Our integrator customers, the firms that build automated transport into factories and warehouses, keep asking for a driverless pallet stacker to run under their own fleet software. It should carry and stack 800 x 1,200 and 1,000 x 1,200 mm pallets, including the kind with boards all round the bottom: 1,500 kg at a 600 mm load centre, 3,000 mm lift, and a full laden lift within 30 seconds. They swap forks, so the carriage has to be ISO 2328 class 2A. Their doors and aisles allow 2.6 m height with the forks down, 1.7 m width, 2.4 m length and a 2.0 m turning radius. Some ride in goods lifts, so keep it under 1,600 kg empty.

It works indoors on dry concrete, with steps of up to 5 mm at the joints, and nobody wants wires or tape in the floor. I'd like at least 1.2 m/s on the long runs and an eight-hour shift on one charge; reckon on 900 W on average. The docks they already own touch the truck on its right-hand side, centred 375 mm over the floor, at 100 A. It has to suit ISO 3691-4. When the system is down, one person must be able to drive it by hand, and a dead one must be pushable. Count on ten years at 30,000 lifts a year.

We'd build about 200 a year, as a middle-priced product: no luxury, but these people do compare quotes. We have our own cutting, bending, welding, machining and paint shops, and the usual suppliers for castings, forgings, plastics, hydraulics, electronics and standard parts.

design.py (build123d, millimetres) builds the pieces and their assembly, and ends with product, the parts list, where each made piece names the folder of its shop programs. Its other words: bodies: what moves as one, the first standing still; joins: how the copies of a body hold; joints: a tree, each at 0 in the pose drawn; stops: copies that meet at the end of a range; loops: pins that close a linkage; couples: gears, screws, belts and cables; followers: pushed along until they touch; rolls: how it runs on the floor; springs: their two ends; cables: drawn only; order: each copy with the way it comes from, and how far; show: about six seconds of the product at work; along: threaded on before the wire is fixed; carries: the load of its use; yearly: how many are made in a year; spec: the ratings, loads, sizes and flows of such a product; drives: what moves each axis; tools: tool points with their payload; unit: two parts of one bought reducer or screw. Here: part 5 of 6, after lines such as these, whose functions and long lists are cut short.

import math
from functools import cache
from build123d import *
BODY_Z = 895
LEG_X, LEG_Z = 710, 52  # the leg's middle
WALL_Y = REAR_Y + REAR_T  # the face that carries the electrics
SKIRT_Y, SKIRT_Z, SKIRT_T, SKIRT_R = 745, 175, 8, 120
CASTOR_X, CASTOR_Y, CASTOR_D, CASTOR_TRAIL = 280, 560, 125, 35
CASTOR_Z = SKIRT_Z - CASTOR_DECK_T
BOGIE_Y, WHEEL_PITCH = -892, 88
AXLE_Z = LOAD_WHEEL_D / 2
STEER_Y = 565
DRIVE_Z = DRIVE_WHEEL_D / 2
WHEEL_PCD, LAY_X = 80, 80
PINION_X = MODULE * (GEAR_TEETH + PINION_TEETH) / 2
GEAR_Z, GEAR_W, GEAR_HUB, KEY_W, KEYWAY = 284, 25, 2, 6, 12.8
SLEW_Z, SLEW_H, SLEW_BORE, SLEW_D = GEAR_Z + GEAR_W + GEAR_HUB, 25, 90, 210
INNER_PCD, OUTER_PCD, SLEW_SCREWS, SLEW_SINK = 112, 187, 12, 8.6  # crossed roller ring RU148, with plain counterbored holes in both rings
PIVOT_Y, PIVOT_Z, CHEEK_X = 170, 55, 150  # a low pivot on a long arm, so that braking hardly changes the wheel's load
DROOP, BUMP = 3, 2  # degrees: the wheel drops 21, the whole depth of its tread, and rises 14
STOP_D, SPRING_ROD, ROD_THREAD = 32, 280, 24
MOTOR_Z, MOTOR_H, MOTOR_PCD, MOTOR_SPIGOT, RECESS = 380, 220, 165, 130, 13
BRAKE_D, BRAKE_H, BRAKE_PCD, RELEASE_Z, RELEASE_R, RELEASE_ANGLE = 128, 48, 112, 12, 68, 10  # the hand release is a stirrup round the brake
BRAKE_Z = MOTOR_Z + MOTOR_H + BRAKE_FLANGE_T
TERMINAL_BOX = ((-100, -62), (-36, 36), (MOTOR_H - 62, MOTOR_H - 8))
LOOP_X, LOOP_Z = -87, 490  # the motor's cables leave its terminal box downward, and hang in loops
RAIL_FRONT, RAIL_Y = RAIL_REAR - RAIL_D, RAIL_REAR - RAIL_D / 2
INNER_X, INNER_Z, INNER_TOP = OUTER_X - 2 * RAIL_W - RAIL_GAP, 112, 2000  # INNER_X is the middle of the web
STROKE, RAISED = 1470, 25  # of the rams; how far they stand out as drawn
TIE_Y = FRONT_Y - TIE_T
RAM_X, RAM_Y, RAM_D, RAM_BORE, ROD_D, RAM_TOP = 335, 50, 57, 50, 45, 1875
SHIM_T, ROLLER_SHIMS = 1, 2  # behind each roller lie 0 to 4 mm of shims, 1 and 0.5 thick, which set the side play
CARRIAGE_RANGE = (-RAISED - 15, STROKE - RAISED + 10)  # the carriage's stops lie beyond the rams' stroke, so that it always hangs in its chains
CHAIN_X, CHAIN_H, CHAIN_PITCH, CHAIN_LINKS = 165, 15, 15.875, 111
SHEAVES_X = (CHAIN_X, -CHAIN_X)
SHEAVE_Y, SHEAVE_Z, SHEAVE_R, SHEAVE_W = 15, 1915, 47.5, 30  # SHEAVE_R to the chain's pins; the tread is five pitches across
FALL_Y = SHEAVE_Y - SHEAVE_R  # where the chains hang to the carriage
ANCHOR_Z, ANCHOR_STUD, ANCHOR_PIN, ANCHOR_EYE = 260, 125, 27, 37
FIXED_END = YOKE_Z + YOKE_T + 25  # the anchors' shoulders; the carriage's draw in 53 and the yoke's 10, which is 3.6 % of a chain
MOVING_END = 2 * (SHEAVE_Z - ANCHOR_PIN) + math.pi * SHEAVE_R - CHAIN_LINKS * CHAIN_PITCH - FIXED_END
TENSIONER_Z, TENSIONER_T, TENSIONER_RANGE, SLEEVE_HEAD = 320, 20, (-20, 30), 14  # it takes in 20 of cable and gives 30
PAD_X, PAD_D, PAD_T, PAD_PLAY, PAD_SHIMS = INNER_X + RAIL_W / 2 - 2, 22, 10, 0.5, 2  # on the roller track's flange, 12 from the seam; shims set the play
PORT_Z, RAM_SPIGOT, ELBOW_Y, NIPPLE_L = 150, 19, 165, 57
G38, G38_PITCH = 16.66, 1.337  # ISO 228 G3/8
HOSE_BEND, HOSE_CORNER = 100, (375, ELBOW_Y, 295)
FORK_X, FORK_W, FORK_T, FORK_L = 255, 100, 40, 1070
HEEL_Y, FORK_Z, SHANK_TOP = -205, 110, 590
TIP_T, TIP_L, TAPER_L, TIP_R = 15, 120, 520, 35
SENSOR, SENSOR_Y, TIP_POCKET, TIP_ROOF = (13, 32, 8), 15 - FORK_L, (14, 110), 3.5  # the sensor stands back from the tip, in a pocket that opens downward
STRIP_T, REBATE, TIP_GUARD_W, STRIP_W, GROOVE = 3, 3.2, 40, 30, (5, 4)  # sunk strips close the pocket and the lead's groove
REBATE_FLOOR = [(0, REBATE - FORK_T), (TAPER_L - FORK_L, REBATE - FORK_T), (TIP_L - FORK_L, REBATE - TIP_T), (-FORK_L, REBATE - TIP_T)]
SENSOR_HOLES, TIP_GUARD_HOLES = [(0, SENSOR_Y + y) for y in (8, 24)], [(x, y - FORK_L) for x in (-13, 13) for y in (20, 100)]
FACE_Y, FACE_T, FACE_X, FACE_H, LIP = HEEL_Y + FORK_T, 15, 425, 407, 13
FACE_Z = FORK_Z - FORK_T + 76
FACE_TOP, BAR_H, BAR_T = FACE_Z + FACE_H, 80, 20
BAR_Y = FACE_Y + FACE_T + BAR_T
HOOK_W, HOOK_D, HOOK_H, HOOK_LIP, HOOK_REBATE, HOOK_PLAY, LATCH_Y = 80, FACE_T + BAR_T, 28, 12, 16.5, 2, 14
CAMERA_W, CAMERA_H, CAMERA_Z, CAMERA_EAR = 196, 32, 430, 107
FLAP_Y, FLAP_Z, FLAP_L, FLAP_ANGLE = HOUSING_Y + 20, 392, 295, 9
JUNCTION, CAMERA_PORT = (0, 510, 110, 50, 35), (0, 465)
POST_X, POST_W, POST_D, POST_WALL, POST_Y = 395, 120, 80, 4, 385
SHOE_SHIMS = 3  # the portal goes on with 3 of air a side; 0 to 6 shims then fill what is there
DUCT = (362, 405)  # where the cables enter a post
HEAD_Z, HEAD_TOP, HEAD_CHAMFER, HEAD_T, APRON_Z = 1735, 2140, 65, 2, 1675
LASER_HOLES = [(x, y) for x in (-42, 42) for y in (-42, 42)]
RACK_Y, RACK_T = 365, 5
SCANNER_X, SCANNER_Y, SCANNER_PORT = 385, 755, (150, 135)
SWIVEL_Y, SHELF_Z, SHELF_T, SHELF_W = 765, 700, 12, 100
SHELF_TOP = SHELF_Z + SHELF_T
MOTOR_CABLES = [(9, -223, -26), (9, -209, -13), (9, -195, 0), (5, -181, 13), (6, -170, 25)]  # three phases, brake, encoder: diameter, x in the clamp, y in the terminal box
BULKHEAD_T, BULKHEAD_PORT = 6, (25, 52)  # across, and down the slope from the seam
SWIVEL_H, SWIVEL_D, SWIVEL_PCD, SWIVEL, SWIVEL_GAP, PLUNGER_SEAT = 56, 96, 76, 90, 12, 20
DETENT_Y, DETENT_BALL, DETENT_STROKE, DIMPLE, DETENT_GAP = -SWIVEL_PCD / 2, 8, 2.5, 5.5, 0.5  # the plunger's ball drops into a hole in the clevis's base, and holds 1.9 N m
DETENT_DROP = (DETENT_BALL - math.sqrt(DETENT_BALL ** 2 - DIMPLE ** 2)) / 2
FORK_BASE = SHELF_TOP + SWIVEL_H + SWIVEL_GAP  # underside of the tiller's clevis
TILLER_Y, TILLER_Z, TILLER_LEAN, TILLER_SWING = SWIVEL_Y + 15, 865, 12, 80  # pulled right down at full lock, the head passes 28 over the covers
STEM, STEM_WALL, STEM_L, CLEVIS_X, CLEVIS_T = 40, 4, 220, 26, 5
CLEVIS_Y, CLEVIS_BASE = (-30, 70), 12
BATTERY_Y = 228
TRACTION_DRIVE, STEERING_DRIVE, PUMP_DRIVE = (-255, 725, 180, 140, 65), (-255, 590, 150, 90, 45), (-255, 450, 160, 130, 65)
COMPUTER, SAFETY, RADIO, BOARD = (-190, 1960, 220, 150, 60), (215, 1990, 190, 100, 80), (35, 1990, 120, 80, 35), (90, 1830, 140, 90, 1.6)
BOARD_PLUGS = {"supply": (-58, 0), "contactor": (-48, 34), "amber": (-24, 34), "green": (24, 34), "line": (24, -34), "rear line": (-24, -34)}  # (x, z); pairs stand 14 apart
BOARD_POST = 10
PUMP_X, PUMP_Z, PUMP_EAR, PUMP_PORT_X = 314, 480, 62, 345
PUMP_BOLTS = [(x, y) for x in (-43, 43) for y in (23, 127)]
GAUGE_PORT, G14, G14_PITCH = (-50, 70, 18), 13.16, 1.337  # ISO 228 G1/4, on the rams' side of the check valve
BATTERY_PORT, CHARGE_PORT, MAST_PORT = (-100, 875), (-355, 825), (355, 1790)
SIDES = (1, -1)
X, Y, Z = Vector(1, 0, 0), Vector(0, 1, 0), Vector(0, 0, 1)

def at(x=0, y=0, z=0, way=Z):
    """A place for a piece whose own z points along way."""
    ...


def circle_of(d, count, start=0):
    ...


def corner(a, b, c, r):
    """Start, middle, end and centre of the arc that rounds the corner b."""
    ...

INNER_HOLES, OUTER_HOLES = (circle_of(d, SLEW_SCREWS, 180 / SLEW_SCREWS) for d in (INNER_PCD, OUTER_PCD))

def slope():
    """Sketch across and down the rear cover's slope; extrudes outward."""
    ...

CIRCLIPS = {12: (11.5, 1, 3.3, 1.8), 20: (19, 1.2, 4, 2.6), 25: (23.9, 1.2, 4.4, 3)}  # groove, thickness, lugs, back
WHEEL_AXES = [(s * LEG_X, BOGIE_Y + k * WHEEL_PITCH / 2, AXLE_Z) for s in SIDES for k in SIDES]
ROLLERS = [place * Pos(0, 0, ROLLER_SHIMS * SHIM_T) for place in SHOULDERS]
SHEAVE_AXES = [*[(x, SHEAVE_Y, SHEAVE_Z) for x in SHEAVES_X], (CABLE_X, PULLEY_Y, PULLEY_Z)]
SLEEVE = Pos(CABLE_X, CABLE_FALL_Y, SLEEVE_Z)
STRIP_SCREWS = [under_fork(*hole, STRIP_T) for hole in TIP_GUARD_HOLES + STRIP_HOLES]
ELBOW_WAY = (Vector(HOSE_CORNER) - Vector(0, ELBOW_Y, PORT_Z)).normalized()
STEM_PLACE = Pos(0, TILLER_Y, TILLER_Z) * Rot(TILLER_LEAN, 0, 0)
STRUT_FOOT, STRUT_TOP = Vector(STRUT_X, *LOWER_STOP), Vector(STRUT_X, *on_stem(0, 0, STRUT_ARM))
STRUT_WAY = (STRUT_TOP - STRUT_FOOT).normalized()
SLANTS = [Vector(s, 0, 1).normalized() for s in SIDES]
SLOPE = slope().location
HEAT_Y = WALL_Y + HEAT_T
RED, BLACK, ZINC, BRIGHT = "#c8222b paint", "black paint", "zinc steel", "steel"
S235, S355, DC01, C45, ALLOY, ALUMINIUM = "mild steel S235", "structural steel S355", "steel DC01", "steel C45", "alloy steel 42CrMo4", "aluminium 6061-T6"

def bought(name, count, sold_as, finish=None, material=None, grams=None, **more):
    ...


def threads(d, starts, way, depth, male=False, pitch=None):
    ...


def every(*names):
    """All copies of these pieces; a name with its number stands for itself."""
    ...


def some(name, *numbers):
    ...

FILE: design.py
# Screws in tapped holes, set screws and the plunger go in with medium threadlocker; socket cap screws of M8 and over are grade 10.9
for name, count, size in (
    ("Castor screw", 8, "M10x16"), ("Slewing screw", SLEW_SCREWS, "M8x30"), ("Gearbox screw", SLEW_SCREWS, "M8x100"), ("Wheel screw", 5, "M12x40"), ("Motor screw", 4, "M10x30"), ("Brake screw", 3, "M6x70"), ("Encoder screw", 2, "M4x10"),
    ("Steering screw", 4, "M8x25"), ("Mast screw", 8, "M14x35"), ("Pad screw", 2, "M5x16"), ("Ram screw", 2, "M16x50"), ("Distributor screw", 2, "M6x50"), ("Stub screw", 4, "M12x45"), ("Carriage stop", 4, "M10x16"),
    ("Height encoder screw", 4, "M5x12"), ("Junction screw", 2, "M5x16"), ("Shoe screw", 6, "M10x30"), ("Rack screw", 12, "M5x10"), ("Board screw", 6, "M3x6"), ("Heat plate screw", 6, "M6x16"), ("Controller screw", 12, "M5x10"),
    ("Wall screw", 16, "M5x16"), ("Pump screw", 2, "M10x20"), ("Pump bolt", 4, "M6x25"), ("Battery screw", 4, "M8x12"), ("Guard screw", 3, "M8x16"), ("Charge screw", 2, "M6x20"), ("Shelf screw", 4, "M10x20"), ("Swivel screw", 4, "M6x20"),
    ("Sensor screw", 2, "M4x10"), ("Tiller head screw", 1, "M8x60"), ("Barrel screw", 2, "M8x35"), ("Home flag", 1, "M8x12"), ("Swivel stop", 3, "M10x12"),
    ("Cradle screw", 4, "M10x40"), ("Lug screw", 4, "M12x35"), ("Fork stop", 2, "M8x12"), ("Clamp screw", 2, "M5x35"),
):
    bought(name, count, f"ISO4762 {size}")
bought("Rail screw", 12, "ISO4762 M8x20", ZINC)
for name, count, size, finish in (
    ("Guard pane screw", 4, "M6x16", ZINC), ("Housing screw", 2, "M8x50", ZINC), ("Camera screw", 2, "M4x8", "blackened steel"), ("Door screw", 4, "M6x8", "blackened steel"), ("Laser screw", 4, "M5x10", "blackened steel"),
    ("Bracket screw", 6, "M5x16", "blackened steel"), ("Lamp screw", 3, "M6x12", "blackened steel"), ("Rear cover screw", 6, "M6x8", "blackened steel"), ("Display screw", 4, "M5x12", "blackened steel"),
    ("Cover screw", 4, "M6x12", "blackened steel"), ("Lid screw", 2, "M6x8", "blackened steel"), ("Console screw", 2, "M6x10", "blackened steel"), ("Scanner screw", 4, "M5x12", "blackened steel"), ("Box screw", 2, "M8x12", "blackened steel"),
    ("Socket screw", 2, "M6x12", "blackened steel"),
):
    bought(name, count, f"ISO7380 {size}", finish)
for name, count, sold_as in (
    ("Spring nut", 2, "ISO7040 M16"), ("Anchor nut", 4, "ISO7040 M16"), ("Anchor lock nut", 4, "ISO4032 M16"), ("Antenna nut", 2, "ISO4032 M8"), ("Contact nut", 2, "ISO4032 M10"), ("Guard pane washer", 4, "ISO7089 M6"), ("Cover washer", 4, "ISO7089 M6"),
    ("Bracket nut", 6, "ISO7040 M5"), ("Charge nut", 2, "ISO7040 M6"), ("Keeper screw", 4, "ISO4026 M8x25"), ("Camera gland", 1, "GLAND M16"), ("Cable gland", 2, "GLAND M16"),
    ("Tiller stop", 1, "ISO2338 12x50"), ("Flap clip", 2, "DIN6799 7"), ("Strut clip", 2, "DIN6799 5"), ("Wheel bearing inner", 8, "BEARING 6204"), ("Wheel bearing outer", 8, "BEARING 6204"),
    ("Swivel bearing inner", 2, "BEARING 6005"), ("Swivel bearing outer", 2, "BEARING 6005"), ("Spring rod", 2, f"ROD M16x{SPRING_ROD}"), ("Cradle dowel", 2, "ISO2338 10x30"),
    ("Tip screw", 4, "ISO10642 M3x8"), ("Strip screw", 20, "ISO10642 M4x8"),
):
    bought(name, count, sold_as)
for name, count, d, grams in (("Pinion clip", 1, 20, 1.3), ("Tensioner clip", 1, 20, 1.3), ("Sheave clip", 6, 25, 1.8), ("Swivel clip", 1, 25, 1.8), ("Tiller clip", 1, 12, 0.5)):
    groove, t = CIRCLIPS[d][:2]
    bought(name, count, f"shaft circlip DIN 471 {d} x {t}, groove {groove} x {t + 0.1:.1f}", "blackened spring steel", "spring steel", grams)

for name, count, hole, bore, wall in (
    ("Side grommet", 2, 12, 8, 2), ("Floor grommet", 1, 12, 8, 3), ("Front grommet", 1, 30, 24, 3), ("Post grommet", 1, 14, 10, 4), ("Head grommet", 2, 44, 38, 3), ("Seat grommet", 2, 30, 26, 8),
    ("Battery grommet", 1, 44, 38, 12), ("Wall grommet", 1, 36, 30, 12), ("Panel grommet", 1, 36, 30, 10), ("Skirt grommet", 2, 24, 20, 8), ("Bulkhead grommet", 1, 30, 24, 6), ("Lead grommet", 2, 14, 10, 15),
    ("Pane grommet", 1, 14, 10, 5),
):
    bought(name, count, f"push-in rubber grommet for a {hole} mm hole, {hole} x {bore}, {wall} mm panel", "black rubber", "rubber", hole / 8)

CASTOR = "swivel castor, top plate 115 x 85, 125 x 50 polyurethane, 500 kg"
GEARBOX = "helical-bevel wheel gearbox 28.3:1, 350 N m driving, 500 N m braking, taper roller bearings, oil bath"
TRACTION = "induction motor 24 V 1.5 kW 3300 rpm, IEC flange"
STEERING = "servo gear motor 24 V 400 W, planetary 40:1, two-channel absolute safety encoder, no brake"
SLEWING = "crossed roller ring RU148, 90 x 210 x 25, 12 plain holes in each ring, static 76.8 kN"
BRAKE = "spring-applied brake 16 N m, 24 V, bore 20, 128 x 57, with flange and latching hand release"
ENCODER = "two-channel magnetic incremental safety encoder 64 pulses, 5 V, PL d"
DRIVE_WHEEL = "drive wheel 230 x 75, polyurethane on iron, 5 x M12"
RAM = "single-acting hydraulic cylinder, rod 45, stroke 1470, 200 bar, G3/8, with hose-burst valve"
ROLLER = "mast roller bearing 40 x 97.7 x 33, crowned, graded, sealed, 55 kN"
PUMP = "hydraulic power unit 24 V 3 kW, 11.5 L/min, relief valve sealed at 140 bar, with check, proportional and manual lowering valves, 6.5 L tank with breather and hose clip"
LASER = "360 degree navigation laser scanner 24 V 10 W, Ethernet"
LINE_LAMP = "blue LED line lamp 24 V 10 W"
TILLER_HEAD = "tiller head 24 V with butterfly throttle, lift buttons and two-channel belly switch, CAN, brass M8 insert"
PLUNGER = "ball plunger M12 x 26, socket, steel, 30 to 55 N"
GAS_SPRING = "gas spring with eyes 6/15, stroke 60, length 185, 250 N"
CHARGER = "charging contact plate 2 poles 100 A"
PANEL_THREAD = threads(22, [(0, 0, -0.5)], -Z, 13, True, 1.5)
STEEL, PLASTIC = "steel", "black plastic"
# The load wheels' bearings are 2RS with C3 play: their outer rings, which turn, are pressed in, and their inner rings slide on the axle
for name, finish, material, grams in (("Load wheel", "#c9a98c plastic", "TPU", 155), ("Load wheel core", BRIGHT, "steel", 945)):
    bought(name, 4, "load wheel 85 x 60, polyurethane on steel, seats for 6204, 650 kg", finish, material, grams)
bought("Castor plate", 2, CASTOR, ZINC, STEEL, 900)
bought("Castor fork", 2, CASTOR, ZINC, STEEL, 1400)
bought("Castor wheel", 2, CASTOR, "#c9a98c plastic", "TPU", 1900)
bought("Wheel shim", 8, "shim ring 20 x 28 x 2, steel, DIN 988", BRIGHT, STEEL, 4.7)
bought("Axle pin", 8, "slotted spring pin ISO 8752 3 x 35, heavy duty", "blackened spring steel", "spring steel", 1.2)
bought("Roller shim", 8 * ROLLER_SHIMS, "shim ring 40 x 50 x 1, steel, DIN 988", BRIGHT, STEEL, 5.5)
bought("Shoe washer", 6, "large or penny washer ISO7093 M10, 30 x 2.5, zinc steel", ZINC, STEEL, 12.2)
bought("Pivot bush", 2, "flanged composite bush 20 x 23 x 21.5, flange 30", "bronze", "bronze", 20)
bought("Sheave bush", 2, "wrapped composite bush 25 x 28 x 25", "bronze", "bronze", 24)
bought("Slewing ring outer", 1, SLEWING, BRIGHT, STEEL, 2900)
bought("Slewing ring inner", 1, SLEWING, BRIGHT, STEEL, 2000)
bought("Gearbox case", 1, GEARBOX, "grey paint", "cast iron", 15000, threads=threads(8, [(x, y, GEAR_Z) for x, y in INNER_HOLES], -Z, 22))
bought("Gearbox input", 1, GEARBOX, BRIGHT, STEEL, 550)
bought("Gearbox lay shaft", 1, GEARBOX, BRIGHT, STEEL, 1950)
bought("Gearbox output", 1, GEARBOX, BRIGHT, STEEL, 4000, threads=threads(12, [(x, y, 20) for x, y in circle_of(WHEEL_PCD, 5)], Z, 22))
bought("Drive hub", 1, DRIVE_WHEEL, "grey paint", "cast iron", 6800)
bought("Drive tyre", 1, DRIVE_WHEEL, "#c9a98c plastic", "TPU", 1200)
bought("Traction motor", 1, TRACTION, "aluminium", "aluminium", 13000, threads=threads(6, [(x, y, MOTOR_H) for x, y in circle_of(BRAKE_PCD, 3, 30)], -Z, 16))
bought("Traction rotor", 1, TRACTION, BRIGHT, STEEL, 6500)
bought("Brake", 1, BRAKE, ZINC, STEEL, 3100, threads=threads(4, [(s * 28, 0, BRAKE_H) for s in SIDES], -Z, 12))
bought("Brake flange", 1, BRAKE, BRIGHT, STEEL, 790)
bought("Brake disc", 1, BRAKE, "dark grey plastic", STEEL, 300)
bought("Brake lever", 1, BRAKE, ZINC, STEEL, 150)
bought("Motor encoder", 1, ENCODER, PLASTIC, "PA6", 60)
bought("Encoder magnet", 1, ENCODER, "nickel", STEEL, 2)
bought("Steering motor", 1, STEERING, BLACK, "aluminium", 5200)
bought("Steering shaft", 1, STEERING, BRIGHT, STEEL, 350)
bought("Pinion key", 1, "parallel key DIN 6885 A 6 x 6 x 20", BRIGHT, STEEL, 5)
bought("Proximity switch", 3, "inductive proximity switch M12, flush, range 4 mm, 24 V PNP", "nickel", "brass", 30, threads=threads(12, [(0, 0, 0)], Z, 62, True, 1))
bought("Tiller switch", 1, "inductive safety switch M12, flush, range 4 mm, 24 V, two outputs, PL d", "nickel", "brass", 22, threads=threads(12, [(0, 0, 0)], Z, 40, True, 1))
bought("Switch nut", 4, "lock nut M12 x 1, 4 high", "nickel", "brass", 5, threads=threads(12, [(0, 0, 0)], Z, 4, pitch=1))
bought("Ram barrel", 2, RAM, BLACK, STEEL, 10500)
bought("Ram rod", 2, RAM, "chrome", STEEL, 21800, threads=threads(16, [(0, 0, 0)], -Z, 32))
bought("Distributor", 1, "hydraulic tee block G3/8 with lowering flow limiter and bulkhead nipple", ZINC, STEEL, 800, threads=threads(G38, [(0, NIPPLE_L, 0)], -Y, 14, True, G38_PITCH))
bought("Hose elbow", 1, "hose fitting G3/8, 90 degrees, with swivel nut, DN 10", ZINC, STEEL, 130, threads=threads(G38, [(0, 0, 0)], -Z, 11, pitch=G38_PITCH))
bought("Roller race", 8, ROLLER, BRIGHT, STEEL, 270)
bought("Roller", 8, ROLLER, BRIGHT, STEEL, 1250)
bought("Chain anchor", 4, "leaf chain anchor M16 x 125 for LH1034, with 5.94 pin, 49 kN", "blackened steel", STEEL, 320, threads=threads(16, [(0, 0, -1)], -Z, ANCHOR_STUD - 1, True))
bought("Height encoder", 2, "draw-wire encoder 3 m, 24 V, SSI", "dark grey paint", "aluminium", 650)
bought("Cable clamp", 1, "split cable clamp for five cables, 2 x M5", PLASTIC, "PA6", 45)
bought("Fork", 2, "forged fork 100 x 40 x 1070, ISO 2328 class 2A, tested to ISO 2330, 1000 kg at 600 mm, milled underneath for a tip sensor and its lead", BLACK, ALLOY, 44000,
       threads=[*threads(20, [(0, FORK_T + LATCH_Y, FACE_TOP + HOOK_H - FORK_Z)], -Z, HOOK_H), *[threads(4, [spot - way * STRIP_T], -way, 7)[0] for spot, way in STRIP_SCREWS]])
bought("Fork latch", 2, "spring fork latch M20 x 1.5, pin 15", ZINC, STEEL, 130, threads=threads(20, [(0, 0, 0)], -Z, HOOK_H - 4, True, 1.5))
bought("Tip sensor", 2, "fork tip photoelectric sensor 24 V, stainless case, M5 plug", BRIGHT, "stainless steel", 18, threads=threads(3, [(x, y, REBATE - TIP_T) for x, y in SENSOR_HOLES], Z, 6))
bought("Pallet camera", 1, "3D pallet camera 24 V 5 W, Ethernet", "white paint", "aluminium", 380, threads=threads(4, [(s * CAMERA_EAR, 0, 0) for s in SIDES], Y, 8))
bought("Junction box", 1, "sensor junction box 24 V, 4 x M8 and Ethernet", PLASTIC, "PA6", 180)
bought("Navigation laser", 1, LASER, BLACK, "aluminium", 650, threads=threads(5, [(x, y, 0) for x, y in LASER_HOLES], -Z, 12))
bought("Laser window", 1, LASER, "#e0103a plastic", "PC", 150)
bought("Antenna", 2, "hinged Wi-Fi antenna 2.4 and 5 GHz, bulkhead M8", PLASTIC, "ABS", 35, threads=threads(8, [(0, 0, 0)], -Z, 12, True))
bought("Amber lamp", 2, "amber LED signal lamp 24 V 3 W, dome 70, with buzzer", "#ff9a14 plastic", "PC", 90, threads=PANEL_THREAD)
bought("Green lamp", 2, "green LED signal lamp 24 V 2 W, dome 50", "#22d465 plastic", "PC", 45, threads=PANEL_THREAD)
bought("Stop button", 3, "emergency stop button 22 mm, 40 mm head, twist release", "red plastic", "PA6", 28, threads=PANEL_THREAD)
bought("Stop label", 3, "emergency stop legend disc 60", "#e8d9a0 plastic", "PVC", 3)
bought("Key switch", 1, "key switch 22 mm, 3 positions, maintained", PLASTIC, "PA6", 60, threads=PANEL_THREAD)
for name, colour in (("Reset button", "blue"), ("Start button", "green")):
    bought(name, 1, f"flush {colour} button 22 mm, spring return", f"{colour} plastic", "PA6", 20, threads=PANEL_THREAD)
bought("Panel nut", 10, "panel nut M22 x 1.5", "grey plastic", "PA6", 4, threads=threads(22, [(0, 0, 0)], Z, 5, pitch=1.5))
bought("Contact block", 6, "clip-on contact block for 22 mm buttons, 3 poles, 24 V 10 A", "grey plastic", "PA6", 28)
bought("Line lamp", 3, LINE_LAMP, BLACK, "aluminium", 240, threads=threads(6, [(0, 0, 0)], -Z, 14))
bought("Line lens", 3, LINE_LAMP, "#2a7bff plastic", "PC", 12)
bought("Display", 1, "touch display 8 inch, 24 V 8 W, Ethernet", PLASTIC, "ABS", 1100, threads=threads(5, [(x, 0, z) for x in (-37.5, 37.5) for z in (-25, 25)], Y, 10))
bought("Computer", 1, "fanless industrial computer 24 V 35 W, 6 x Ethernet, CAN, RS-485", "dark grey paint", "aluminium", 2200)
bought("Safety controller", 1, "two-channel safety controller 24 V 8 W with relay outputs and Ethernet switch, PL d", "yellow plastic", "PA6", 700)
bought("Motion monitor", 1, "two-channel safe speed and position module 24 V 5 W with safe outputs, PL d", "yellow plastic", "PA6", 280)
bought("Radio", 1, "Wi-Fi client 24 V 5 W", "grey paint", "aluminium", 350)
bought("Board post", 6, "hexagon standoff M3 x 10, male and female", "brass", "brass", 2, threads=[*threads(3, [(0, 0, 0)], -Z, 6, True), *threads(3, [(0, 0, BOARD_POST)], -Z, 7)])
bought("Traction controller", 1, "AC motor controller 24 V 250 A with safe torque off, CAN", "dark grey plastic", "aluminium", 1900)
bought("Pump controller", 1, "pump motor controller 24 V 300 A with valve output and safe torque off, CAN", "dark grey plastic", "aluminium", 1700)
bought("Steering controller", 1, "servo driver 24 V 50 A with safe torque off, CAN", "dark grey plastic", "aluminium", 650)
bought("Main fuse", 1, "fuse block: 300 A main, two 125 A charging and one 15 A control fuse", PLASTIC, "PA6", 190)
bought("Branch fuses", 1, "fuse block with minus bar: 160 A traction, 200 A pump and 40 A steering fuse", PLASTIC, "PA6", 320)
bought("Contactor", 3, "DC contactor 24 V 400 A, breaks 2000 A, with mirror contact", PLASTIC, "PA6", 600)
bought("Precharge resistor", 1, "aluminium-housed resistor 10 ohm 50 W", "aluminium", "aluminium", 70)
bought("Converter", 1, "isolated DC converter 24 V to 24 V 240 W, fused", "aluminium", "aluminium", 560)
bought("Pump block", 1, PUMP, "aluminium", "aluminium", 4800, threads=[*threads(6, [(x, y, 30) for x, y in PUMP_BOLTS], -Z, 22), *threads(G14, [GAUGE_PORT], X, 14, pitch=G14_PITCH)])
bought("Pressure sensor", 1, "two-channel safety pressure transmitter 0 to 160 bar, G1/4, 24 V, PL d", BRIGHT, "stainless steel", 90, threads=threads(G14, [(0, 0, 0)], -Z, 12, True, G14_PITCH))
bought("Pump motor", 1, PUMP, BLACK, STEEL, 11500)
bought("Oil tank", 1, PUMP, "white plastic", "HDPE", 6400)
bought("Tank clamp", 1, PUMP, ZINC, STEEL, 45)
bought("Battery", 1, "LiFePO4 battery 25.6 V 314 Ah, 300 A and 600 A for 10 s, with thermistors, CAN and a BMS that a charger wakes, 630 x 215 x 450", BLACK, STEEL, 60000)
bought("Bumper edge", 1, "self-adhesive rubber safety contact edge 26 x 26, 8k2", "black rubber", "rubber EPDM", 900)
bought("Safety scanner", 2, "safety laser scanner 24 V 4 W, 275 degrees", PLASTIC, "aluminium", 670, threads=threads(5, [(k * 18, -k * 18, 0) for k in SIDES], -Z, 10))
bought("Charge plate", 1, CHARGER, "#35a868 plastic", "PA6", 520)
bought("Charge contact", 2, CHARGER, "nickel", "copper", 360, threads=threads(10, [(0, 0, 2)], -Z, 22, True))
bought("Charge socket", 1, "panel charging socket 2 poles 120 A with pilot contacts, finger-safe, sprung lid", PLASTIC, "PA6", 260)
bought("Swivel sensor", 1, "hollow-shaft magnetic angle sensor 5 V, bore 24", PLASTIC, "PA6", 50)
bought("Plunger body", 1, PLUNGER, "blackened steel", "mild steel", 17.5, threads=threads(12, [(0, 0, -26)], Z, 26, True))
bought("Plunger ball", 1, PLUNGER, BRIGHT, "hardened steel", 2.1)
bought("Gas spring tube", 1, GAS_SPRING, BLACK, STEEL, 55)
bought("Gas spring rod", 1, GAS_SPRING, "chrome", STEEL, 25)
bought("Tiller head", 1, TILLER_HEAD, "#b01e32 plastic", "PA6-GF30", 1500, threads=threads(8, [(0, -STEM / 2 - 0.1, -25)], -Y, 16.9))
bought("Tiller grip", 2, TILLER_HEAD, "black rubber", "rubber", 120)


# Bodies and joints
BODIES, JOINTS = {"frame": ["Front beam-1"]}, []


def joint(name, kind, on, moves, copies, place, axis, **more):
    BODIES[moves] = every(*copies)
    JOINTS.append({"name": name, "type": kind, "on": on, "moves": moves, "at": list(place), "axis": list(axis), **more})


def shims_of(k):
    return some("Roller shim", *range(ROLLER_SHIMS * (k - 1) + 1, ROLLER_SHIMS * k + 1))


def on_stubs(*numbers):
    return [copy for k in numbers for copy in (*shims_of(k), f"Roller race-{k}", f"Side pad-{k}")]


joint("lift", "slide", "frame", "inner mast", ["Carriage track", "Roller track", "Crown", "Inner tie", "Sheave lug", "Pulley lug", "Sheave pin", "Sheave clip", "Foot stub", "Ram rod", "Ram screw", *on_stubs(3, 4)],
      (0, RAIL_Y, INNER_Z), Z, range=[-RAISED, STROKE - RAISED])
joint("carriage", "slide", "inner mast", "carriage", ["Carriage frame", "Upper bar", "Lower bar", "Roller plate", "Anchor block", "Carriage stub", "Fork", "Fork stop", "Fork latch", "Tip sensor", "Camera housing", "Housing spacer",
      "Housing screw", "Pallet camera", "Camera screw", "Flap spring", "Flap pin", "Flap clip", "Switch tab", "Proximity switch-3", "Switch nut-3", "Lead grommet-2", "Camera gland", "Junction box", "Junction screw", *on_stubs(5, 6, 7, 8),
      "Carriage stop", "Tip guard", "Tip screw", "Groove cover", "Strip screw", "Tensioner lug", "Tensioner spring",
      *[copy for name in ("Chain anchor", "Anchor nut", "Anchor lock nut") for copy in some(name, 3, 4)]], (0, RAIL_Y, FACE_Z), Z, range=list(CARRIAGE_RANGE))
joint("tensioner", "slide", "carriage", "tensioner", ["Tensioner sleeve", "Tensioner clip", "Cable gland-1"], SLEEVE.position, Z, range=list(TENSIONER_RANGE), holds_by="load")  # the spring pulls the cable taut with 19 to 65 N
joint("flap", "hinge", "carriage", "flap", ["Pallet flap", "Spring peg"], (0, FLAP_Y, FLAP_Z), X, range=[0, FLAP_ANGLE])
joint("float", "hinge", "frame", "cradle", ["Drive plate", "Drive cheek", "Cradle tie", "Cradle dowel", "Cradle screw", "Pivot bush", "Slewing ring outer", "Slewing screw", "Steering motor", "Steering screw", "Proximity switch-1", "Switch nut-1"], (0, PIVOT_Y, PIVOT_Z), X,
      range=[-DROOP, BUMP], holds_by="load")
joint("steering", "hinge", "cradle", "steered unit", ["Slewing ring inner", "Ring gear", "Home flag", "Motor adaptor", "Gearbox screw", "Gearbox case", "Traction motor", "Motor screw", "Brake flange", "Brake", "Brake screw", "Motor encoder", "Encoder screw"],
      (0, STEER_Y, SLEW_Z), Z, range=[-90, 90])
joint("brake release", "hinge", "steered unit", "brake lever", ["Brake lever"], (0, STEER_Y, BRAKE_Z + RELEASE_Z), X, range=[0, RELEASE_ANGLE], holds_by=["Brake lever-1", "Brake-1"])
joint("steering pinion", "hinge", "cradle", "steering pinion", ["Steering shaft", "Pinion key", "Pinion", "Pinion clip"], (PINION_X, STEER_Y, GEAR_Z), Z)
joint("traction", "hinge", "steered unit", "drive wheel", ["Gearbox output", "Drive hub", "Drive tyre", "Wheel screw"], (0, STEER_Y, DRIVE_Z), X)
joint("lay shaft", "hinge", "steered unit", "lay shaft", ["Gearbox lay shaft"], (LAY_X, STEER_Y, 242), Z)
joint("traction rotor", "hinge", "steered unit", "traction rotor", ["Traction rotor", "Gearbox input", "Brake disc", "Encoder magnet"], (0, STEER_Y, MOTOR_Z), Z)
joint("tiller swivel", "hinge", "frame", "tiller swivel", ["Swivel shaft", "Swivel bearing inner", "Swivel clip", "Clevis base", "Clevis cheek", "Swivel stop-3", "Tiller stop", "Tiller pin", "Tiller clip", "Strut pin-1", "Strut clip-1", "Tiller switch", "Switch nut-4"],
      (0, SWIVEL_Y, SHELF_TOP), Z, range=[-SWIVEL, SWIVEL], holds_by=["Plunger ball-1", "Clevis base-1"])
joint("detent", "slide", "frame", "detent ball", ["Plunger ball"], (0, SWIVEL_Y + DETENT_Y, FORK_BASE), Z, range=[-DETENT_GAP - DETENT_DROP, DETENT_STROKE - DETENT_GAP - DETENT_DROP])
joint("tiller", "hinge", "tiller swivel", "tiller", ["Tiller stem", "Tiller head", "Tiller grip", "Tiller head screw", "Strut pin-2", "Strut clip-2"], (0, TILLER_Y, TILLER_Z), -X, range=[0, TILLER_SWING], holds_by="hand")
joint("gas spring eye", "hinge", "tiller swivel", "gas spring rod", ["Gas spring rod"], STRUT_FOOT, X)
joint("gas spring", "slide", "gas spring rod", "gas spring tube", ["Gas spring tube"], STRUT_TOP, STRUT_WAY, range=[-58, 2])
for k, hand in enumerate(("left", "right")):
    s = SIDES[k]
    joint(f"{hand} bogie", "hinge", "frame", f"{hand} bogie", [*[copy for name in ("Rocker", "Wheel axle", "Wheel spacer") for copy in some(name, 2 * k + 1, 2 * k + 2)],
          *[copy for name in ("Wheel bearing inner", "Wheel shim", "Axle pin") for copy in some(name, *range(4 * k + 1, 4 * k + 5))]],
          (s * LEG_X, BOGIE_Y, AXLE_Z), X, range=[-4, 4], holds_by="load")
    joint(f"{hand} castor", "hinge", "frame", f"{hand} castor", some("Castor fork", k + 1), (s * CASTOR_X, CASTOR_Y, CASTOR_Z), Z)
    joint(f"{hand} castor wheel", "hinge", f"{hand} castor", f"{hand} castor wheel", some("Castor wheel", k + 1), (s * CASTOR_X, CASTOR_Y + CASTOR_TRAIL, CASTOR_D / 2), X)
for k, place in enumerate(WHEEL_AXES, 1):
    joint(f"load wheel {k}", "hinge", "left bogie" if place[0] > 0 else "right bogie", f"load wheel {k}", [f"Load wheel-{k}", f"Load wheel core-{k}", *some("Wheel bearing outer", 2 * k - 1, 2 * k)], place, X)
for k, place in enumerate(ROLLERS, 1):
    joint(f"roller {k}", "hinge", "frame" if k < 3 else "inner mast" if k < 5 else "carriage", f"roller {k}", [f"Roller-{k}"], place.position, X)
for k, x in enumerate(SHEAVES_X, 1):
    joint(f"sheave {k}", "hinge", "inner mast", f"sheave {k}", [f"Sheave-{k}", f"Sheave bush-{k}"], (x, SHEAVE_Y, SHEAVE_Z), X)
joint("cable pulley", "hinge", "inner mast", "cable pulley", ["Cable pulley"], SHEAVE_AXES[2], X)


def join(how, *pairs):
    """Copy with copy in turn; a single copy takes all of the other piece, and two take half each."""
    joins = []
    for a, b in pairs:
        many, few = (every(name) if isinstance(name, str) else name for name in (a, b))
        joins += [[copy, few[k * len(few) // len(many)], how] for k, copy in enumerate(many)]
    return joins


PANELS, POSTS, STUBS = every("Left panel", "Right panel"), every("Left post", "Right post"), every("Top stub", "Foot stub", "Carriage stub")
JOINS = [
    # MAG fillet welds, in jigs; under a cover or a shim they lie on the inside, or are ground flush, as are the inner rails' seams. The welds of front beam and gusset cheeks to the legs are full-penetration;
    # their toes are ground and peened, and those at the mast brackets' tips are ground. Both masts are straightened after welding
    *join("weld", ("Leg", "Front beam"), ("Leg", "Rear beam"), ("Leg cap", "Leg"), ("Leg nose", "Leg"), (PANELS, "Front beam"), (PANELS, "Rear beam"), (PANELS, "Front wall"), (PANELS, "Rear wall"), (PANELS, "Skirt"),
          ("Floor plate", "Front wall"), ("Floor plate", "Rear wall"), (PANELS, "Floor plate"), ("Gusset slope", "Leg"), ("Battery tray", "Front wall"), ("Battery tray", "Rear wall"), ("Gusset cheek", PANELS), ("Gusset cheek", "Leg"), ("Gusset cheek", "Gusset slope"),
          ("Castor deck", "Rear wall"), ("Castor deck", "Skirt"), ("Spring post", "Castor deck"), (some("Cover tab", 1, 7, 2, 8), PANELS), (some("Cover tab", 3, 4, 5, 6), "Skirt")),
    *join("weld", ("Drive cheek", "Cradle tie"), ("Mast foot", "Outer rail"), ("Mast foot", "Mast bracket"), ("Mast bracket", "Outer rail"), ("Mast doubler", "Outer rail"), ("Mast bracket", "Lower tie"), ("Mast bracket", "Middle tie"), ("Outer rail", "Mast yoke"),
          ("Mast doubler", "Mast yoke"), ("Upper tie", "Mast yoke"), ("Yoke rib", "Mast yoke"), ("Carriage track", "Roller track"), ("Roller track", "Crown"), ("Carriage track", "Crown"), ("Carriage track", "Inner tie"),
          ("Sheave lug", "Crown"), ("Pulley lug", "Crown"), ("Foot stub", "Roller track")),
    *join("weld", ("Upper bar", "Carriage frame"), ("Lower bar", "Carriage frame"), ("Roller plate", "Upper bar"), ("Roller plate", "Lower bar"), ("Anchor block", "Roller plate"), ("Carriage stub", "Roller plate"),
          ("Switch tab", "Carriage frame"), ("Tensioner lug", "Carriage frame"), ("Spring peg", "Pallet flap")),
    *join("weld", ("Post shoe", "Post seat"), (POSTS, "Post seat"), (POSTS, "Head floor"), ("Head front", "Head floor"), ("Rack plate", "Head floor"), ("Head shell", "Head floor"), ("Head shell", "Head front"),
          ("Hump", "Head shell"), ("Hump end", "Hump"), ("Display bracket", "Left post"), ("Door tab", "Head shell")),
    *join("weld", ("Guard end", "Guard floor"), ("Guard end", "Guard top"), ("Guard band", "Guard top"), ("Bumper rail", "Guard floor"), ("Guard back", "Guard floor"), ("Guard back", "Guard top"), ("Charge box side", "Charge box"), ("Charge box flange", "Charge box"),
          ("Shelf back", "Tiller shelf"), ("Shelf rib", "Tiller shelf"), ("Shelf rib", "Shelf back"), ("Bulkhead", "Tiller shelf"), ("Swivel shaft", "Clevis base"), ("Clevis cheek", "Clevis base")),
    *join("press", ("Wheel bearing outer", "Load wheel core"), ("Axle pin", "Wheel axle"), ("Axle pin", some("Rocker", 1, 2, 1, 2, 3, 4, 3, 4)), ("Pivot bush", "Drive cheek"), ("Pivot pin", "Pivot lug"), ("Cradle dowel", "Drive cheek"), ("Sheave bush", "Sheave"),
          ("Roller race", STUBS), ("Side pad", STUBS), ("Swivel bearing inner", "Swivel shaft"), ("Swivel bearing outer", "Swivel housing"),
          ("Clevis cheek", "Tiller stop"), ("Clevis cheek", "Strut pin-1"), ("Strut pin-2", "Tiller stem")),
    *join("press", ("Traction rotor", "Gearbox input"), ("Brake disc", "Traction rotor")),  # flats carry the torque, and the disc floats on its hub
    *join("glue", ("Encoder magnet", "Traction rotor"), ("Bumper edge", "Guard floor"), ("Bumper edge", "Bumper rail")),
    *join("clamp", ("Contact block", every("Stop button", "Key switch", "Reset button", "Start button")), ("Tank clamp", "Oil tank")),
    *join("snap", ("Sheave clip", some("Sheave pin", 1, 2, 3, 1, 2, 3)), ("Swivel clip", "Swivel shaft"), ("Pinion clip", "Steering shaft"), ("Tiller clip", "Tiller pin"), ("Tensioner clip", "Tensioner sleeve"), ("Pane grommet", "Mast guard"),
          ("Side grommet", "Head shell"), ("Floor grommet", "Head floor"), ("Front grommet", "Head front"), ("Post grommet", "Left post"), ("Head grommet", "Head floor"), ("Seat grommet", "Post seat"),
          ("Battery grommet", "Rear wall"), ("Wall grommet", "Rear wall"), ("Panel grommet", "Right panel"), ("Skirt grommet", "Skirt"), ("Bulkhead grommet", "Bulkhead"), ("Lead grommet", every("Front wall", "Carriage frame"))),
]


# Order of assembly

def put(names, way=Z, travel=60):
    return {"put": every(*([names] if isinstance(names, str) else names)), "from": list(way), "travel": travel}


def by_path(names, *moves):
    return {"put": every(*([names] if isinstance(names, str) else names)), "path": [list(move) for move in moves]}


def pair(names, travel=60, inward=False):
    """The copies on the +x side, then those on the -x side, each from outside or from the middle."""
    copies = every(*([names] if isinstance(names, str) else names))
    return [put(half, (-s if inward else s) * X, travel) for s, half in zip(SIDES, (copies[:len(copies) // 2], copies[len(copies) // 2:]))]


def group(name, *steps):
    return {"group": name, "steps": list(steps)}


def bearing(kind, k):
    return [f"{kind} bearing inner-{k}", f"{kind} bearing outer-{k}"]


def roller(k, way):
    return [*[put(shim, way, 30) for shim in shims_of(k)], put([f"Roller race-{k}", f"Roller-{k}"], way, 30), put(f"Side pad-{k}", way, 25)]


def wheel_set(k):
    return group(f"wheel set {k}", put([f"Load wheel-{k}", f"Load wheel core-{k}"]), put(bearing("Wheel", 2 * k - 1), X, 30), put(f"Wheel spacer-{k}", -X), put(bearing("Wheel", 2 * k), -X, 30))


def bogie(k):
    wheels = (2 * k - 1, 2 * k)
    near, far = [2 * n - 1 for n in wheels], [2 * n for n in wheels]
    return [*map(wheel_set, wheels),
            group(f"bogie {k}", put(f"Rocker-{2 * k}"), put(some("Wheel axle", *wheels), X, 20), put(some("Axle pin", *far), Z, 40), put(some("Wheel shim", *far), X, 80), *[put(f"@wheel set {n}", X, 80) for n in wheels],
                  put(some("Wheel shim", *near), X, 15), put(f"Rocker-{2 * k - 1}", X, 20), put(some("Axle pin", *near), Z, 40)),
            put(f"@bogie {k}", Z, 100), put(f"Rocker pin-{2 * k - 1}", X, 40), put(f"Rocker pin-{2 * k}", -X, 40), put(some("Keeper screw", *wheels), Z, 40)]


def fork(k, way):
    first = len(STRIP_SCREWS) * (k - 1) + 1
    flat, taper = some("Strip screw", *range(first, first + 7)), some("Strip screw", *range(first + 7, first + 10))
    return [group(f"fork tip {k}", put(f"Tip guard-{k}"), put(f"Tip sensor-{k}"), put(some("Tip screw", 2 * k - 1, 2 * k), -Z, 15)),
            group(f"fork {k}", put(f"Fork-{k}"), put(f"@fork tip {k}", -Z, 20), put(f"Groove cover-{k}", -Z, 20), put(flat, -Z, 15), put(taper, STRIP_SCREWS[-1][1], 15)), put(f"@fork {k}", way, 230)]


def panel_parts(way, k, *outside):
    return [*[put(name, way, 30) for name in outside], put(f"Panel nut-{k}", -way, 25)]


CHASSIS = [
    put("Front beam"), *pair("Leg"), put("Rear beam", Y, 150), put("Leg cap", Y), put("Leg nose", -Y), put(PANELS), put("Front wall", Z, 850), put("Rear wall", Y, 100), put("Floor plate", Z, 900), put("Battery tray", Z, 600),
    put("Gusset cheek"), *pair("Gusset slope", 400), put("Skirt", Y), put("Castor deck", Z, 100), put("Spring post"), put(some("Cover tab", 1, 2), Y), put(some("Cover tab", 3, 4, 5, 6, 7, 8)),
    *bogie(1), *bogie(2), *[put([f"Castor {part}-{k}" for part in ("plate", "fork", "wheel")], -Z, 170) for k in (1, 2)], put("Castor screw", -Z, 30),
    put(["Battery grommet", "Wall grommet", "Skirt grommet"], Y, 20), put("Panel grommet", -X, 20), put("Lead grommet-1", Y, 20),
]

DRIVE_UNIT = [
    group("swing frame", put("Cradle tie"), *pair("Drive cheek"), *pair("Pivot bush", 30), put("Cradle dowel", Z, 25)), by_path("@swing frame", (0, 0, 67), (0, 260, 0), (0, 0, 900)),
    *[step for k, s in enumerate(SIDES, 1) for step in (group(f"pivot {k}", put(f"Pivot lug-{k}"), put(f"Pivot pin-{k}", -s * X, 30)), by_path(f"@pivot {k}", (s * 30, 0, 0), (0, 0, -90)))], put("Lug screw", -Z, 45),
    group("drive unit", put("Drive plate"), put(["Slewing ring outer", "Slewing ring inner"], -Z), put("Slewing screw", -Z, 40), put("Motor adaptor"),
          group("gear", put("Ring gear"), put("Home flag", Z, 20)), put("@gear", -Z),
          put(["Gearbox case", "Gearbox lay shaft", "Gearbox output"], -Z, 120), put("Gearbox screw", Z, 110), put(["Drive hub", "Drive tyre"], -X, 45), put("Wheel screw", -X, 45),
          # Brake hub and input pinion are pressed on at the bench, each with the shaft's other end on the anvil, so that no bearing takes the force
          group("traction drive", put(["Traction motor", "Traction rotor"]), put("Brake flange"), put("Brake disc"), put("Gearbox input", -Z, 45)),
          put("@traction drive", Z, 150), put("Motor screw", Z, 40), put(["Brake", "Brake lever"]), put("Brake screw", Z, 70), put("Encoder magnet"), put("Motor encoder"), put("Encoder screw", Z, 20),
          group("steering drive", put(["Steering motor", "Steering shaft"]), put("Pinion key", X, 15), put("Pinion", -Z, 40), put("Pinion clip", -Z, 15)), put("@steering drive", Z, 90), put("Steering screw", Z, 35),
          put("Proximity switch-1"), put("Switch nut-1", Z, 30)),
    put("@drive unit", Z, 950), put("Cradle screw", Z, 50), put("Spring rod", Z, 90), put("Drive spring", Z, 220), put("Spring cap", Z, 70), put("Spring nut", Z, 50),
]
MAST = [
    group("carriage", put("Carriage frame"), put(["Upper bar", "Lower bar"], Y), put("Roller plate", Y), *pair("Anchor block", inward=True), *pair("Carriage stub"), put("Switch tab", -Y), put("Tensioner lug", Y),
          *roller(5, X), *roller(6, X), *roller(7, -X), *roller(8, -X), put(some("Anchor lock nut", 3, 4)), put(some("Chain anchor", 3, 4), Z, 130), put(some("Anchor nut", 3, 4), -Z, 40),
          put("Junction box", Y), put("Junction screw", Y, 25), put("Proximity switch-3", -X, 20), put("Switch nut-3", -X, 65), put(["Lead grommet-2", "Camera gland"], Y, 20),
          put("Tensioner spring", -Z, 20), put("Tensioner sleeve", -Z, 130), put("Tensioner clip", Z, 15), put("Cable gland-1", -Z, 20)),
    group("crown", put("Crown"), put("Sheave lug", -Z), put("Pulley lug", -Y)),  # the lugs are reamed in line before the rails stand in the way
    group("inner mast", put("Carriage track-1"), put("Roller track-1", X), put("Inner tie", Y), put("Carriage track-2", -Y), put("Roller track-2", -X), put("@crown", Y), *pair("Foot stub"),
          *roller(3, X), *roller(4, -X),
          *[step for k, s in enumerate(SIDES, 1) for step in (group(f"sheave {k}", put(f"Sheave-{k}"), put(f"Sheave bush-{k}", X, 35)), put(f"@sheave {k}", -Z, 100), put(f"Sheave pin-{k}", -s * X, 70))],
          put("Cable pulley", -Z, 150), put("Sheave pin-3", -X, 70),
          *pair("Sheave clip", 10), put("@carriage", -Z, 620), put("Carriage stop", Y, 25)),
    *[group(f"top roller {k}", put(f"Top stub-{k}"), *roller(k, -s * X)) for k, s in enumerate(SIDES, 1)],
    group("mast", put("Outer rail-1"), put("Mast foot-1", Y), put("Mast bracket-1", X), put(["Lower tie", "Middle tie"], Y), put("Mast bracket-2", -X), put("Outer rail-2", -Y, 120), put("Mast foot-2", -Z), put("Mast yoke", Y),
          put("Upper tie", -Z), put("Yoke rib", Y), *pair("Mast doubler"), *pair("Rail screw", 25), *[put(some("Pad shim", 2 * k + 1, 2 * k + 2), -Y, 30) for k in range(PAD_SHIMS)], put("Wear pad", -Y, 30),
          put("Pad screw", -Y, 30), put("Distributor", -Y, 70), put("Distributor screw", -Y),
          put(some("Anchor lock nut", 1, 2)), put(some("Chain anchor", 1, 2), Z, 130), put(some("Anchor nut", 1, 2), -Z, 80),
          put("Cable gland-2", -Z, 20), put("Proximity switch-2", -Y, 40), put("Switch nut-2", -Y, 50),
          put("Mast guard", Y), put("Guard pane washer", Y, 10), put("Guard pane screw", Y, 25), put("Pane grommet", Y, 15), *[put([f"Ram barrel-{k}", f"Ram rod-{k}"], Z, 1900) for k in (1, 2)], *pair("Barrel screw", 45, True)),
    put("@mast", -Y, 300), put("Mast screw", -Y, 45), by_path("Hose elbow", (0, 70, 0), (0, 0, 850)), put("Height encoder-2"), put(some("Height encoder screw", 3, 4), Z, 30),
    put("@inner mast", Z, 1900), put("Ram screw"), put("@top roller 1", Z, 140), put("@top roller 2", Z, 140), *pair("Stub screw", 55),
    by_path("Height encoder-1", (0, 0, 85), (0, 200, 0)), put(some("Height encoder screw", 1, 2), Z, 30),
    group("flap", put("Pallet flap"), put("Spring peg", Y)),
    group("camera housing", put("Camera housing"), put("Pallet camera", Y), put("Camera screw", -Y, 15), put("@flap", Y, 80), *pair("Flap pin", 15), put("Flap clip", Y, 20)),
    put("Flap spring", -Y, 90), put("Housing spacer", -Y), put("@camera housing", -Y, 120), put("Housing screw", -Y),
    *[step for k, s in enumerate(SIDES, 1) for step in fork(k, s * X)], put("Fork latch"), put("Fork stop", Z, 20),
]
PORTAL = [
    group("portal", put("Head floor"), put(POSTS, -Z), put("Post seat", -Z), put("Post shoe", -Z), put("Display bracket", -X), put("Rack plate"), put("Head front", -Y), put("Head shell", Y, 250), put("Door tab", Y), put("Hump"),
          put("Hump end-1", -Y), put("Hump end-2", Y), by_path(["Navigation laser", "Laser window"], (0, 0, -180), (0, 200, 0)), put("Laser screw", Z, 20), put("Antenna", Z, 30), put("Antenna nut", -Z, 20),
          *[step for k, s in enumerate(SIDES, 1) for step in (*panel_parts(s * X, k, f"Stop label-{k}", f"Stop button-{k}"), put(f"Contact block-{k}", -s * X, 20),
                                                             put(f"Amber lamp-{k}", s * X, 30), by_path(f"Panel nut-{4 + k}", (-s * 100, 0, 0), (0, 200, 0)), *panel_parts(SLANTS[k - 1], 6 + k, f"Green lamp-{k}"))],
          *pair("Side grommet", 15), put("Floor grommet", -Z, 15), put("Front grommet", -Y, 15), put("Post grommet", Y, 15), put("Head grommet", Z, 10), put("Seat grommet", -Z, 15),
          *pair("Lamp bracket"), *pair(some("Bracket screw", 1, 2, 3, 4), 20), *pair(some("Bracket nut", 1, 2, 3, 4), 15, True), put("Rear lamp strap", -Z), put(some("Bracket screw", 5, 6), -Z, 20), put(some("Bracket nut", 5, 6), Z, 15),
          *[put([f"Line lamp-{k}", f"Line lens-{k}"], -Z, 20) for k in (1, 2, 3)], put("Lamp screw", Z, 15), put(["Computer", "Safety controller", "Radio"], Y, 220), put("Rack screw", Y, 20), put("Board post", Y, 20),
          put("Lamp board", Y, 200), put("Board screw", Y, 15), put("Head door", Y), put("Door screw", Y, 20), put("Display", Y), put("Display screw", -Y, 20)),
    put("@portal", Z, 300), *[put(some("Shoe shim", 2 * k + 1, 2 * k + 2), -Y, 100) for k in range(SHOE_SHIMS)], *pair("Shoe washer", 10, True), *pair("Shoe screw", 35, True),
]
ELECTRICS = [
    by_path("Heat plate", (0, 8, 0), (50, 0, 0), (0, 0, 600)), put("Heat plate screw", Y, 25),
    by_path(["Traction controller", "Pump controller", "Steering controller"], (0, 12, 0), (25, 0, 0), (0, 0, 600)), by_path("Controller screw", (0, 75, 0), (0, 0, 600)),
    by_path(["Main fuse", "Branch fuses", "Contactor", "Precharge resistor", "Converter", "Motion monitor"], (0, 25, 0), (0, 0, 450)),
    put("Wall screw", Y, 25), group("power unit", put(["Pump block", "Oil tank", "Tank clamp"]), put("Pump motor"), put("Pump bolt", Z, 35)), put("@power unit", Y, 380), put("Pump screw", Y, 30),
    by_path("Pressure sensor", (-25, 0, 0), (0, 15, 0), (0, 0, 500)), by_path("Battery", (0, 0, 545), (800, 0, 0)), put("Battery screw", Z, 25),
]
COVERS = [
    by_path("Battery lid", (0, 0, 220), (900, 0, 0)), *pair("Lid screw", 15), put("Left cover", X, 200), put("Right cover", -X, 200), *pair("Cover washer", 10), *pair("Cover screw", 20),
    group("console", put("Console cover"), *panel_parts(Z, 3, "Stop label-3", "Stop button-3"), *panel_parts(Z, 4, "Key switch"), put(some("Contact block", 3, 4), -Z, 12),
          *panel_parts(slope().z_dir, 9, "Reset button"), *panel_parts(slope().z_dir, 10, "Start button"), put(some("Contact block", 5, 6), -slope().z_dir, 12)),
    by_path("@console", (0, 0, 250), (0, 520, 0)), put("Console screw", Z, 20), put("Middle cover", Y, 200), put(some("Rear cover screw", 1, 2, 3, 4), slope().z_dir, 20), put(some("Rear cover screw", 5, 6), Y, 20),
    group("guard", put("Guard floor"), put("Guard end"), put("Guard back", -Y), put("Guard top"), put("Guard band", Y), put("Bumper rail", Y), put("Bumper edge", Y, 320), *[put(f"Safety scanner-{k}", Vector(-s, -1, 0).normalized(), 120) for k, s in enumerate(SIDES, 1)],
          put("Scanner screw", Z, 20)), put("@guard", Y, 250), put("Guard screw", Y, 25),
    group("charge plate", put("Charge plate"), put("Charge contact", -X), put("Contact nut", X, 30)),
    group("charge box", put("Charge box"), put("Charge box side-1", Y), put("Charge box side-2", -Y), put("Charge box flange", X), put("@charge plate", -X), put("Charge screw", -X, 30), put("Charge nut", X, 15)),
    put("@charge box", -X, 100), put("Box screw", -X, 20),
]
TILLER_FOOT = [
    group("tiller shelf", put("Tiller shelf"), put("Shelf back", -Y), put("Shelf rib"), put("Bulkhead", Y, 190), put("Bulkhead grommet", slope().z_dir, 12), put("Cable clamp"), put("Clamp screw", Z, 45)),
    put("@tiller shelf", Y, 380), by_path("Shelf screw", (0, 70, 0), (0, 0, 300)), put("Charge socket", slope().z_dir, 90), put("Socket screw", slope().z_dir, 20),
    group("clevis", put("Clevis base"), *pair("Clevis cheek"), put("Swivel shaft", -Z), put("Swivel stop-3", -Z), put("Tiller stop", X), put("Strut pin-1", X, 70), put("Tiller switch", -X, 15), put("Switch nut-4", -X, 50)),
    group("swivel", put("Swivel housing"), put(some("Swivel stop", 1, 2)), put(bearing("Swivel", 1), -Z, 20), put(bearing("Swivel", 2), Z, 20)),
    put("@swivel"), put("Swivel screw", -Z, 30), put("@clevis", Z, 100), put(["Plunger body", "Plunger ball"], -Z, 85), put("Swivel clip", -Z, 40), put("Swivel sensor", -Z, 22), put("Sensor screw", -Z, 15),
]
TILLER = [
    group("tiller", put("Tiller stem"), put("Strut pin-2", X, 70), put(["Tiller head", "Tiller grip"], Plane(STEM_PLACE).z_dir, 70), put("Tiller head screw", Plane(STEM_PLACE).y_dir, 80)),
    put("@tiller", Plane(STEM_PLACE).z_dir, 90), put("Tiller pin", X, 70), put("Tiller clip", -X, 12), put(["Gas spring tube", "Gas spring rod"], X, 20), put("Strut clip", Y, 15),
]


# Cables

def run(d, finish, *points):
    """Corners on the frame, or (body, corner), each rounded to 3.2 diameters or to its fourth number."""
    stops = [p if isinstance(p[0], str) else ("frame", p) for p in points]
    spots = [Vector(*tuple(p)[:3]) for _, p in stops]
    legs = [(b - a).normalized() for a, b in zip(spots, spots[1:])]
    through = [(stops[0][0], spots[0], legs[0])]
    for k, (body, p) in enumerate(stops[1:-1], 1):
        start, _, end, _ = corner(*spots[k - 1:k + 2], (*tuple(p), 3.2 * d)[3])
        through += [(body, spot, way) for spot, way in ((start, legs[k - 1]), (end, legs[k])) if (spot - through[-1][1]).length > 0.5]
    through.append((stops[-1][0], spots[-1], legs[-1]))
    return {"d": d, "finish": finish, "through": [[body, [round(v, 2) for v in spot], [round(v, 3) for v in way]] for body, spot, way in through]}


def on(body, *points):
    return [(body, p) for p in points]


def over_sheave(x, y, z, r):
    return on("inner mast", *[(x, y + s * r, z + r, r) for s in SIDES])


def plug(unit, dx, y):
    """A terminal of an electric unit, and the corner at y in front of it."""
    x, z, _, _, depth = unit
    wall = HEAT_Y if unit in (TRACTION_DRIVE, PUMP_DRIVE, STEERING_DRIVE) else RACK_Y if z > HEAD_Z else BAR_Y if unit == JUNCTION else WALL_Y
    return [(x + dx, wall + depth, z), (x + dx, y, z)]


def board_plug(name, s, y):
    dx, dz = BOARD_PLUGS[name][0] + 7 * s, BOARD_PLUGS[name][1]
    return [(BOARD[0] + dx, RACK_Y + BOARD_POST + BOARD[4] + 8, BOARD[1] + dz), (BOARD[0] + dx, y, BOARD[1] + dz)]


def link(d, finish, y, a, b, *via):
    """From (unit, dx) to (unit, dx) in front of the units, by way of corners (x, z)."""
    return run(d, finish, *plug(*a, y), *[(x, y, z) for x, z in via], *plug(*b, y)[::-1])


def to_safety(dx, y, z):
    """Inside the head, from the +x side to a terminal of the safety controller."""
    return [(300, y, z), *plug(SAFETY, dx, y)[::-1]]


def up_post(s, dx, dy, y, lane, z):
    """Forward from y under a post's seat, and up to the height z in the head."""
    x, duct, top = s * (DUCT[0] + dx), DUCT[1] + dy, s * (POST_X + dx - 8)
    return [(x, y, lane), (x, duct, lane), (x, duct, BODY_Z + 100), (top, POST_Y + dy, HEAD_Z - 150), (top, POST_Y + dy, z)]


def from_guard(s, dx, lane):
    """In through the skirt, over the castor deck, and up inside the corner cover."""
    x, y, z = s * (SCANNER_PORT[0] + dx), 716 - lane, SCANNER_PORT[1]
    return [(x, SKIRT_Y + 45, z), (x, y, z), (x, y, 200), (s * 290, y - 10, 260), (s * 300, y - 65, 620)]


def from_mast(dx, dz, y, z, at_x):
    """In through the head's front, and round to the safety controller."""
    x, port = MAST_PORT[0] + dx, MAST_PORT[1] + dz
    return [(x, 200, port), (x, y, port), (SAFETY[0] + at_x, y, z), *plug(SAFETY, at_x, y)[::-1]]


def fork_lead(s, dx):
    """From the sensor's plug along the covered groove, out behind the heel and up the back of the carriage, with slack for the other notches."""
    heel, x, y = Vector(s * FORK_X, HEEL_Y, FORK_Z), s * (CHAIN_X - 20), FACE_Y + FACE_T + 8
    plugged = [heel + (0, SENSOR_Y + back, REBATE - TIP_T + SENSOR[2] / 2) for back in (58, 68)]
    groove = [heel + (0, along, z + GROOVE[1] / 2) for along, z in ((TIP_POCKET[1] - FORK_L - 10, REBATE - TIP_T), *REBATE_FLOOR[2:0:-1], (FORK_T + 5, REBATE - FORK_T))]
    return run(3, CORD, *on("carriage", *map(tuple, plugged + groove), (heel.X - s * 30, y, FORK_Z - 12), (x, y, FORK_Z), (x, BAR_Y + 6, FACE_Z), (x, BAR_Y + 6, 230), (x, y, 270), (x, y, 385), (s * 45, y, 385),
                            (JUNCTION[0] + dx, -80, 465), *plug(JUNCTION, dx, -80)[::-1]))


def out_of(place, x, z, straight):
    """A terminal of a placed part, and the corner so far along its axis."""
    return [tuple((place * Pos(x, 0, z + along)).position) for along in (0, straight)]


def motor_cable(k, finish, *lead):
    """Through the clamp, down in a hanging loop that has slack for both locks, and up into the motor's terminal box."""
    d, x, dy = MOTOR_CABLES[k]
    y, r = STEER_Y + dy, (LOOP_X - x) / 2
    knee = LOOP_Z - r * math.tan(math.pi / 8)
    return run(d, finish, *on("steered unit", (LOOP_X, y, MOTOR_Z + TERMINAL_BOX[2][0]), (LOOP_X, y, knee, r)), (LOOP_X - r, y, knee - r, r), (x, y, knee, r), (x, y + 14, 660), (x, y + 14, TRACTION_DRIVE[1]), *lead)


def from_tiller(dx, dz):
    """Down the swivel's hollow shaft, and in through the bulkhead."""
    port = (SLOPE * Pos(BULKHEAD_PORT[0] + dx, BULKHEAD_PORT[1] - dz)).position
    return [*on("tiller swivel", (dx / 2, SWIVEL_Y - dz, FORK_BASE + CLEVIS_BASE + 22), (dx / 2, SWIVEL_Y - dz, SHELF_Z - 50 + dz)), tuple(port + slope().z_dir * 22), tuple(port - slope().z_dir * 22)]


PLUS, MINUS, PHASE, CORD = "red rubber", "black rubber", "orange rubber", "black rubber"
SOCKET_Y, MOTOR_TOP, BOX_ROOF = BATTERY_Y + 40, BRAKE_Z + BRAKE_H, MOTOR_Z + TERMINAL_BOX[2][1]
BLOCK_SIDE = at(0, 19, -27, Y)  # the terminals of a button's contact block
# Leaf chains LH1034 of 111 pitches, breaking at 48.9 kN, six times their load; they are drawn as round cables
CHAINS = [run(CHAIN_H, "blackened steel", (x, SHEAVE_Y + SHEAVE_R, FIXED_END + ANCHOR_EYE), *over_sheave(x, SHEAVE_Y, SHEAVE_Z, SHEAVE_R), ("carriage", (x, FALL_Y, MOVING_END + ANCHOR_EYE))) for x in SHEAVES_X]
HOSES = [  # EN 857 2SC, DN 10, 330 bar, least bend radius 90
    run(16, CORD, (PUMP_PORT_X, WALL_Y - NIPPLE_L + 20, PUMP_Z), (PUMP_PORT_X, ELBOW_Y, PUMP_Z, HOSE_BEND), (*HOSE_CORNER, HOSE_BEND), tuple(Vector(0, ELBOW_Y, PORT_Z) + ELBOW_WAY * 65)),
    *[run(16, CORD, (s * 36, TIE_Y - 22, PORT_Z - 4), (s * 110, TIE_Y - 22, PORT_Z - 4, HOSE_BEND), (s * 200, RAM_Y, PORT_Z, HOSE_BEND), (s * (RAM_X - RAM_D / 2), RAM_Y, PORT_Z)) for s in SIDES],
]
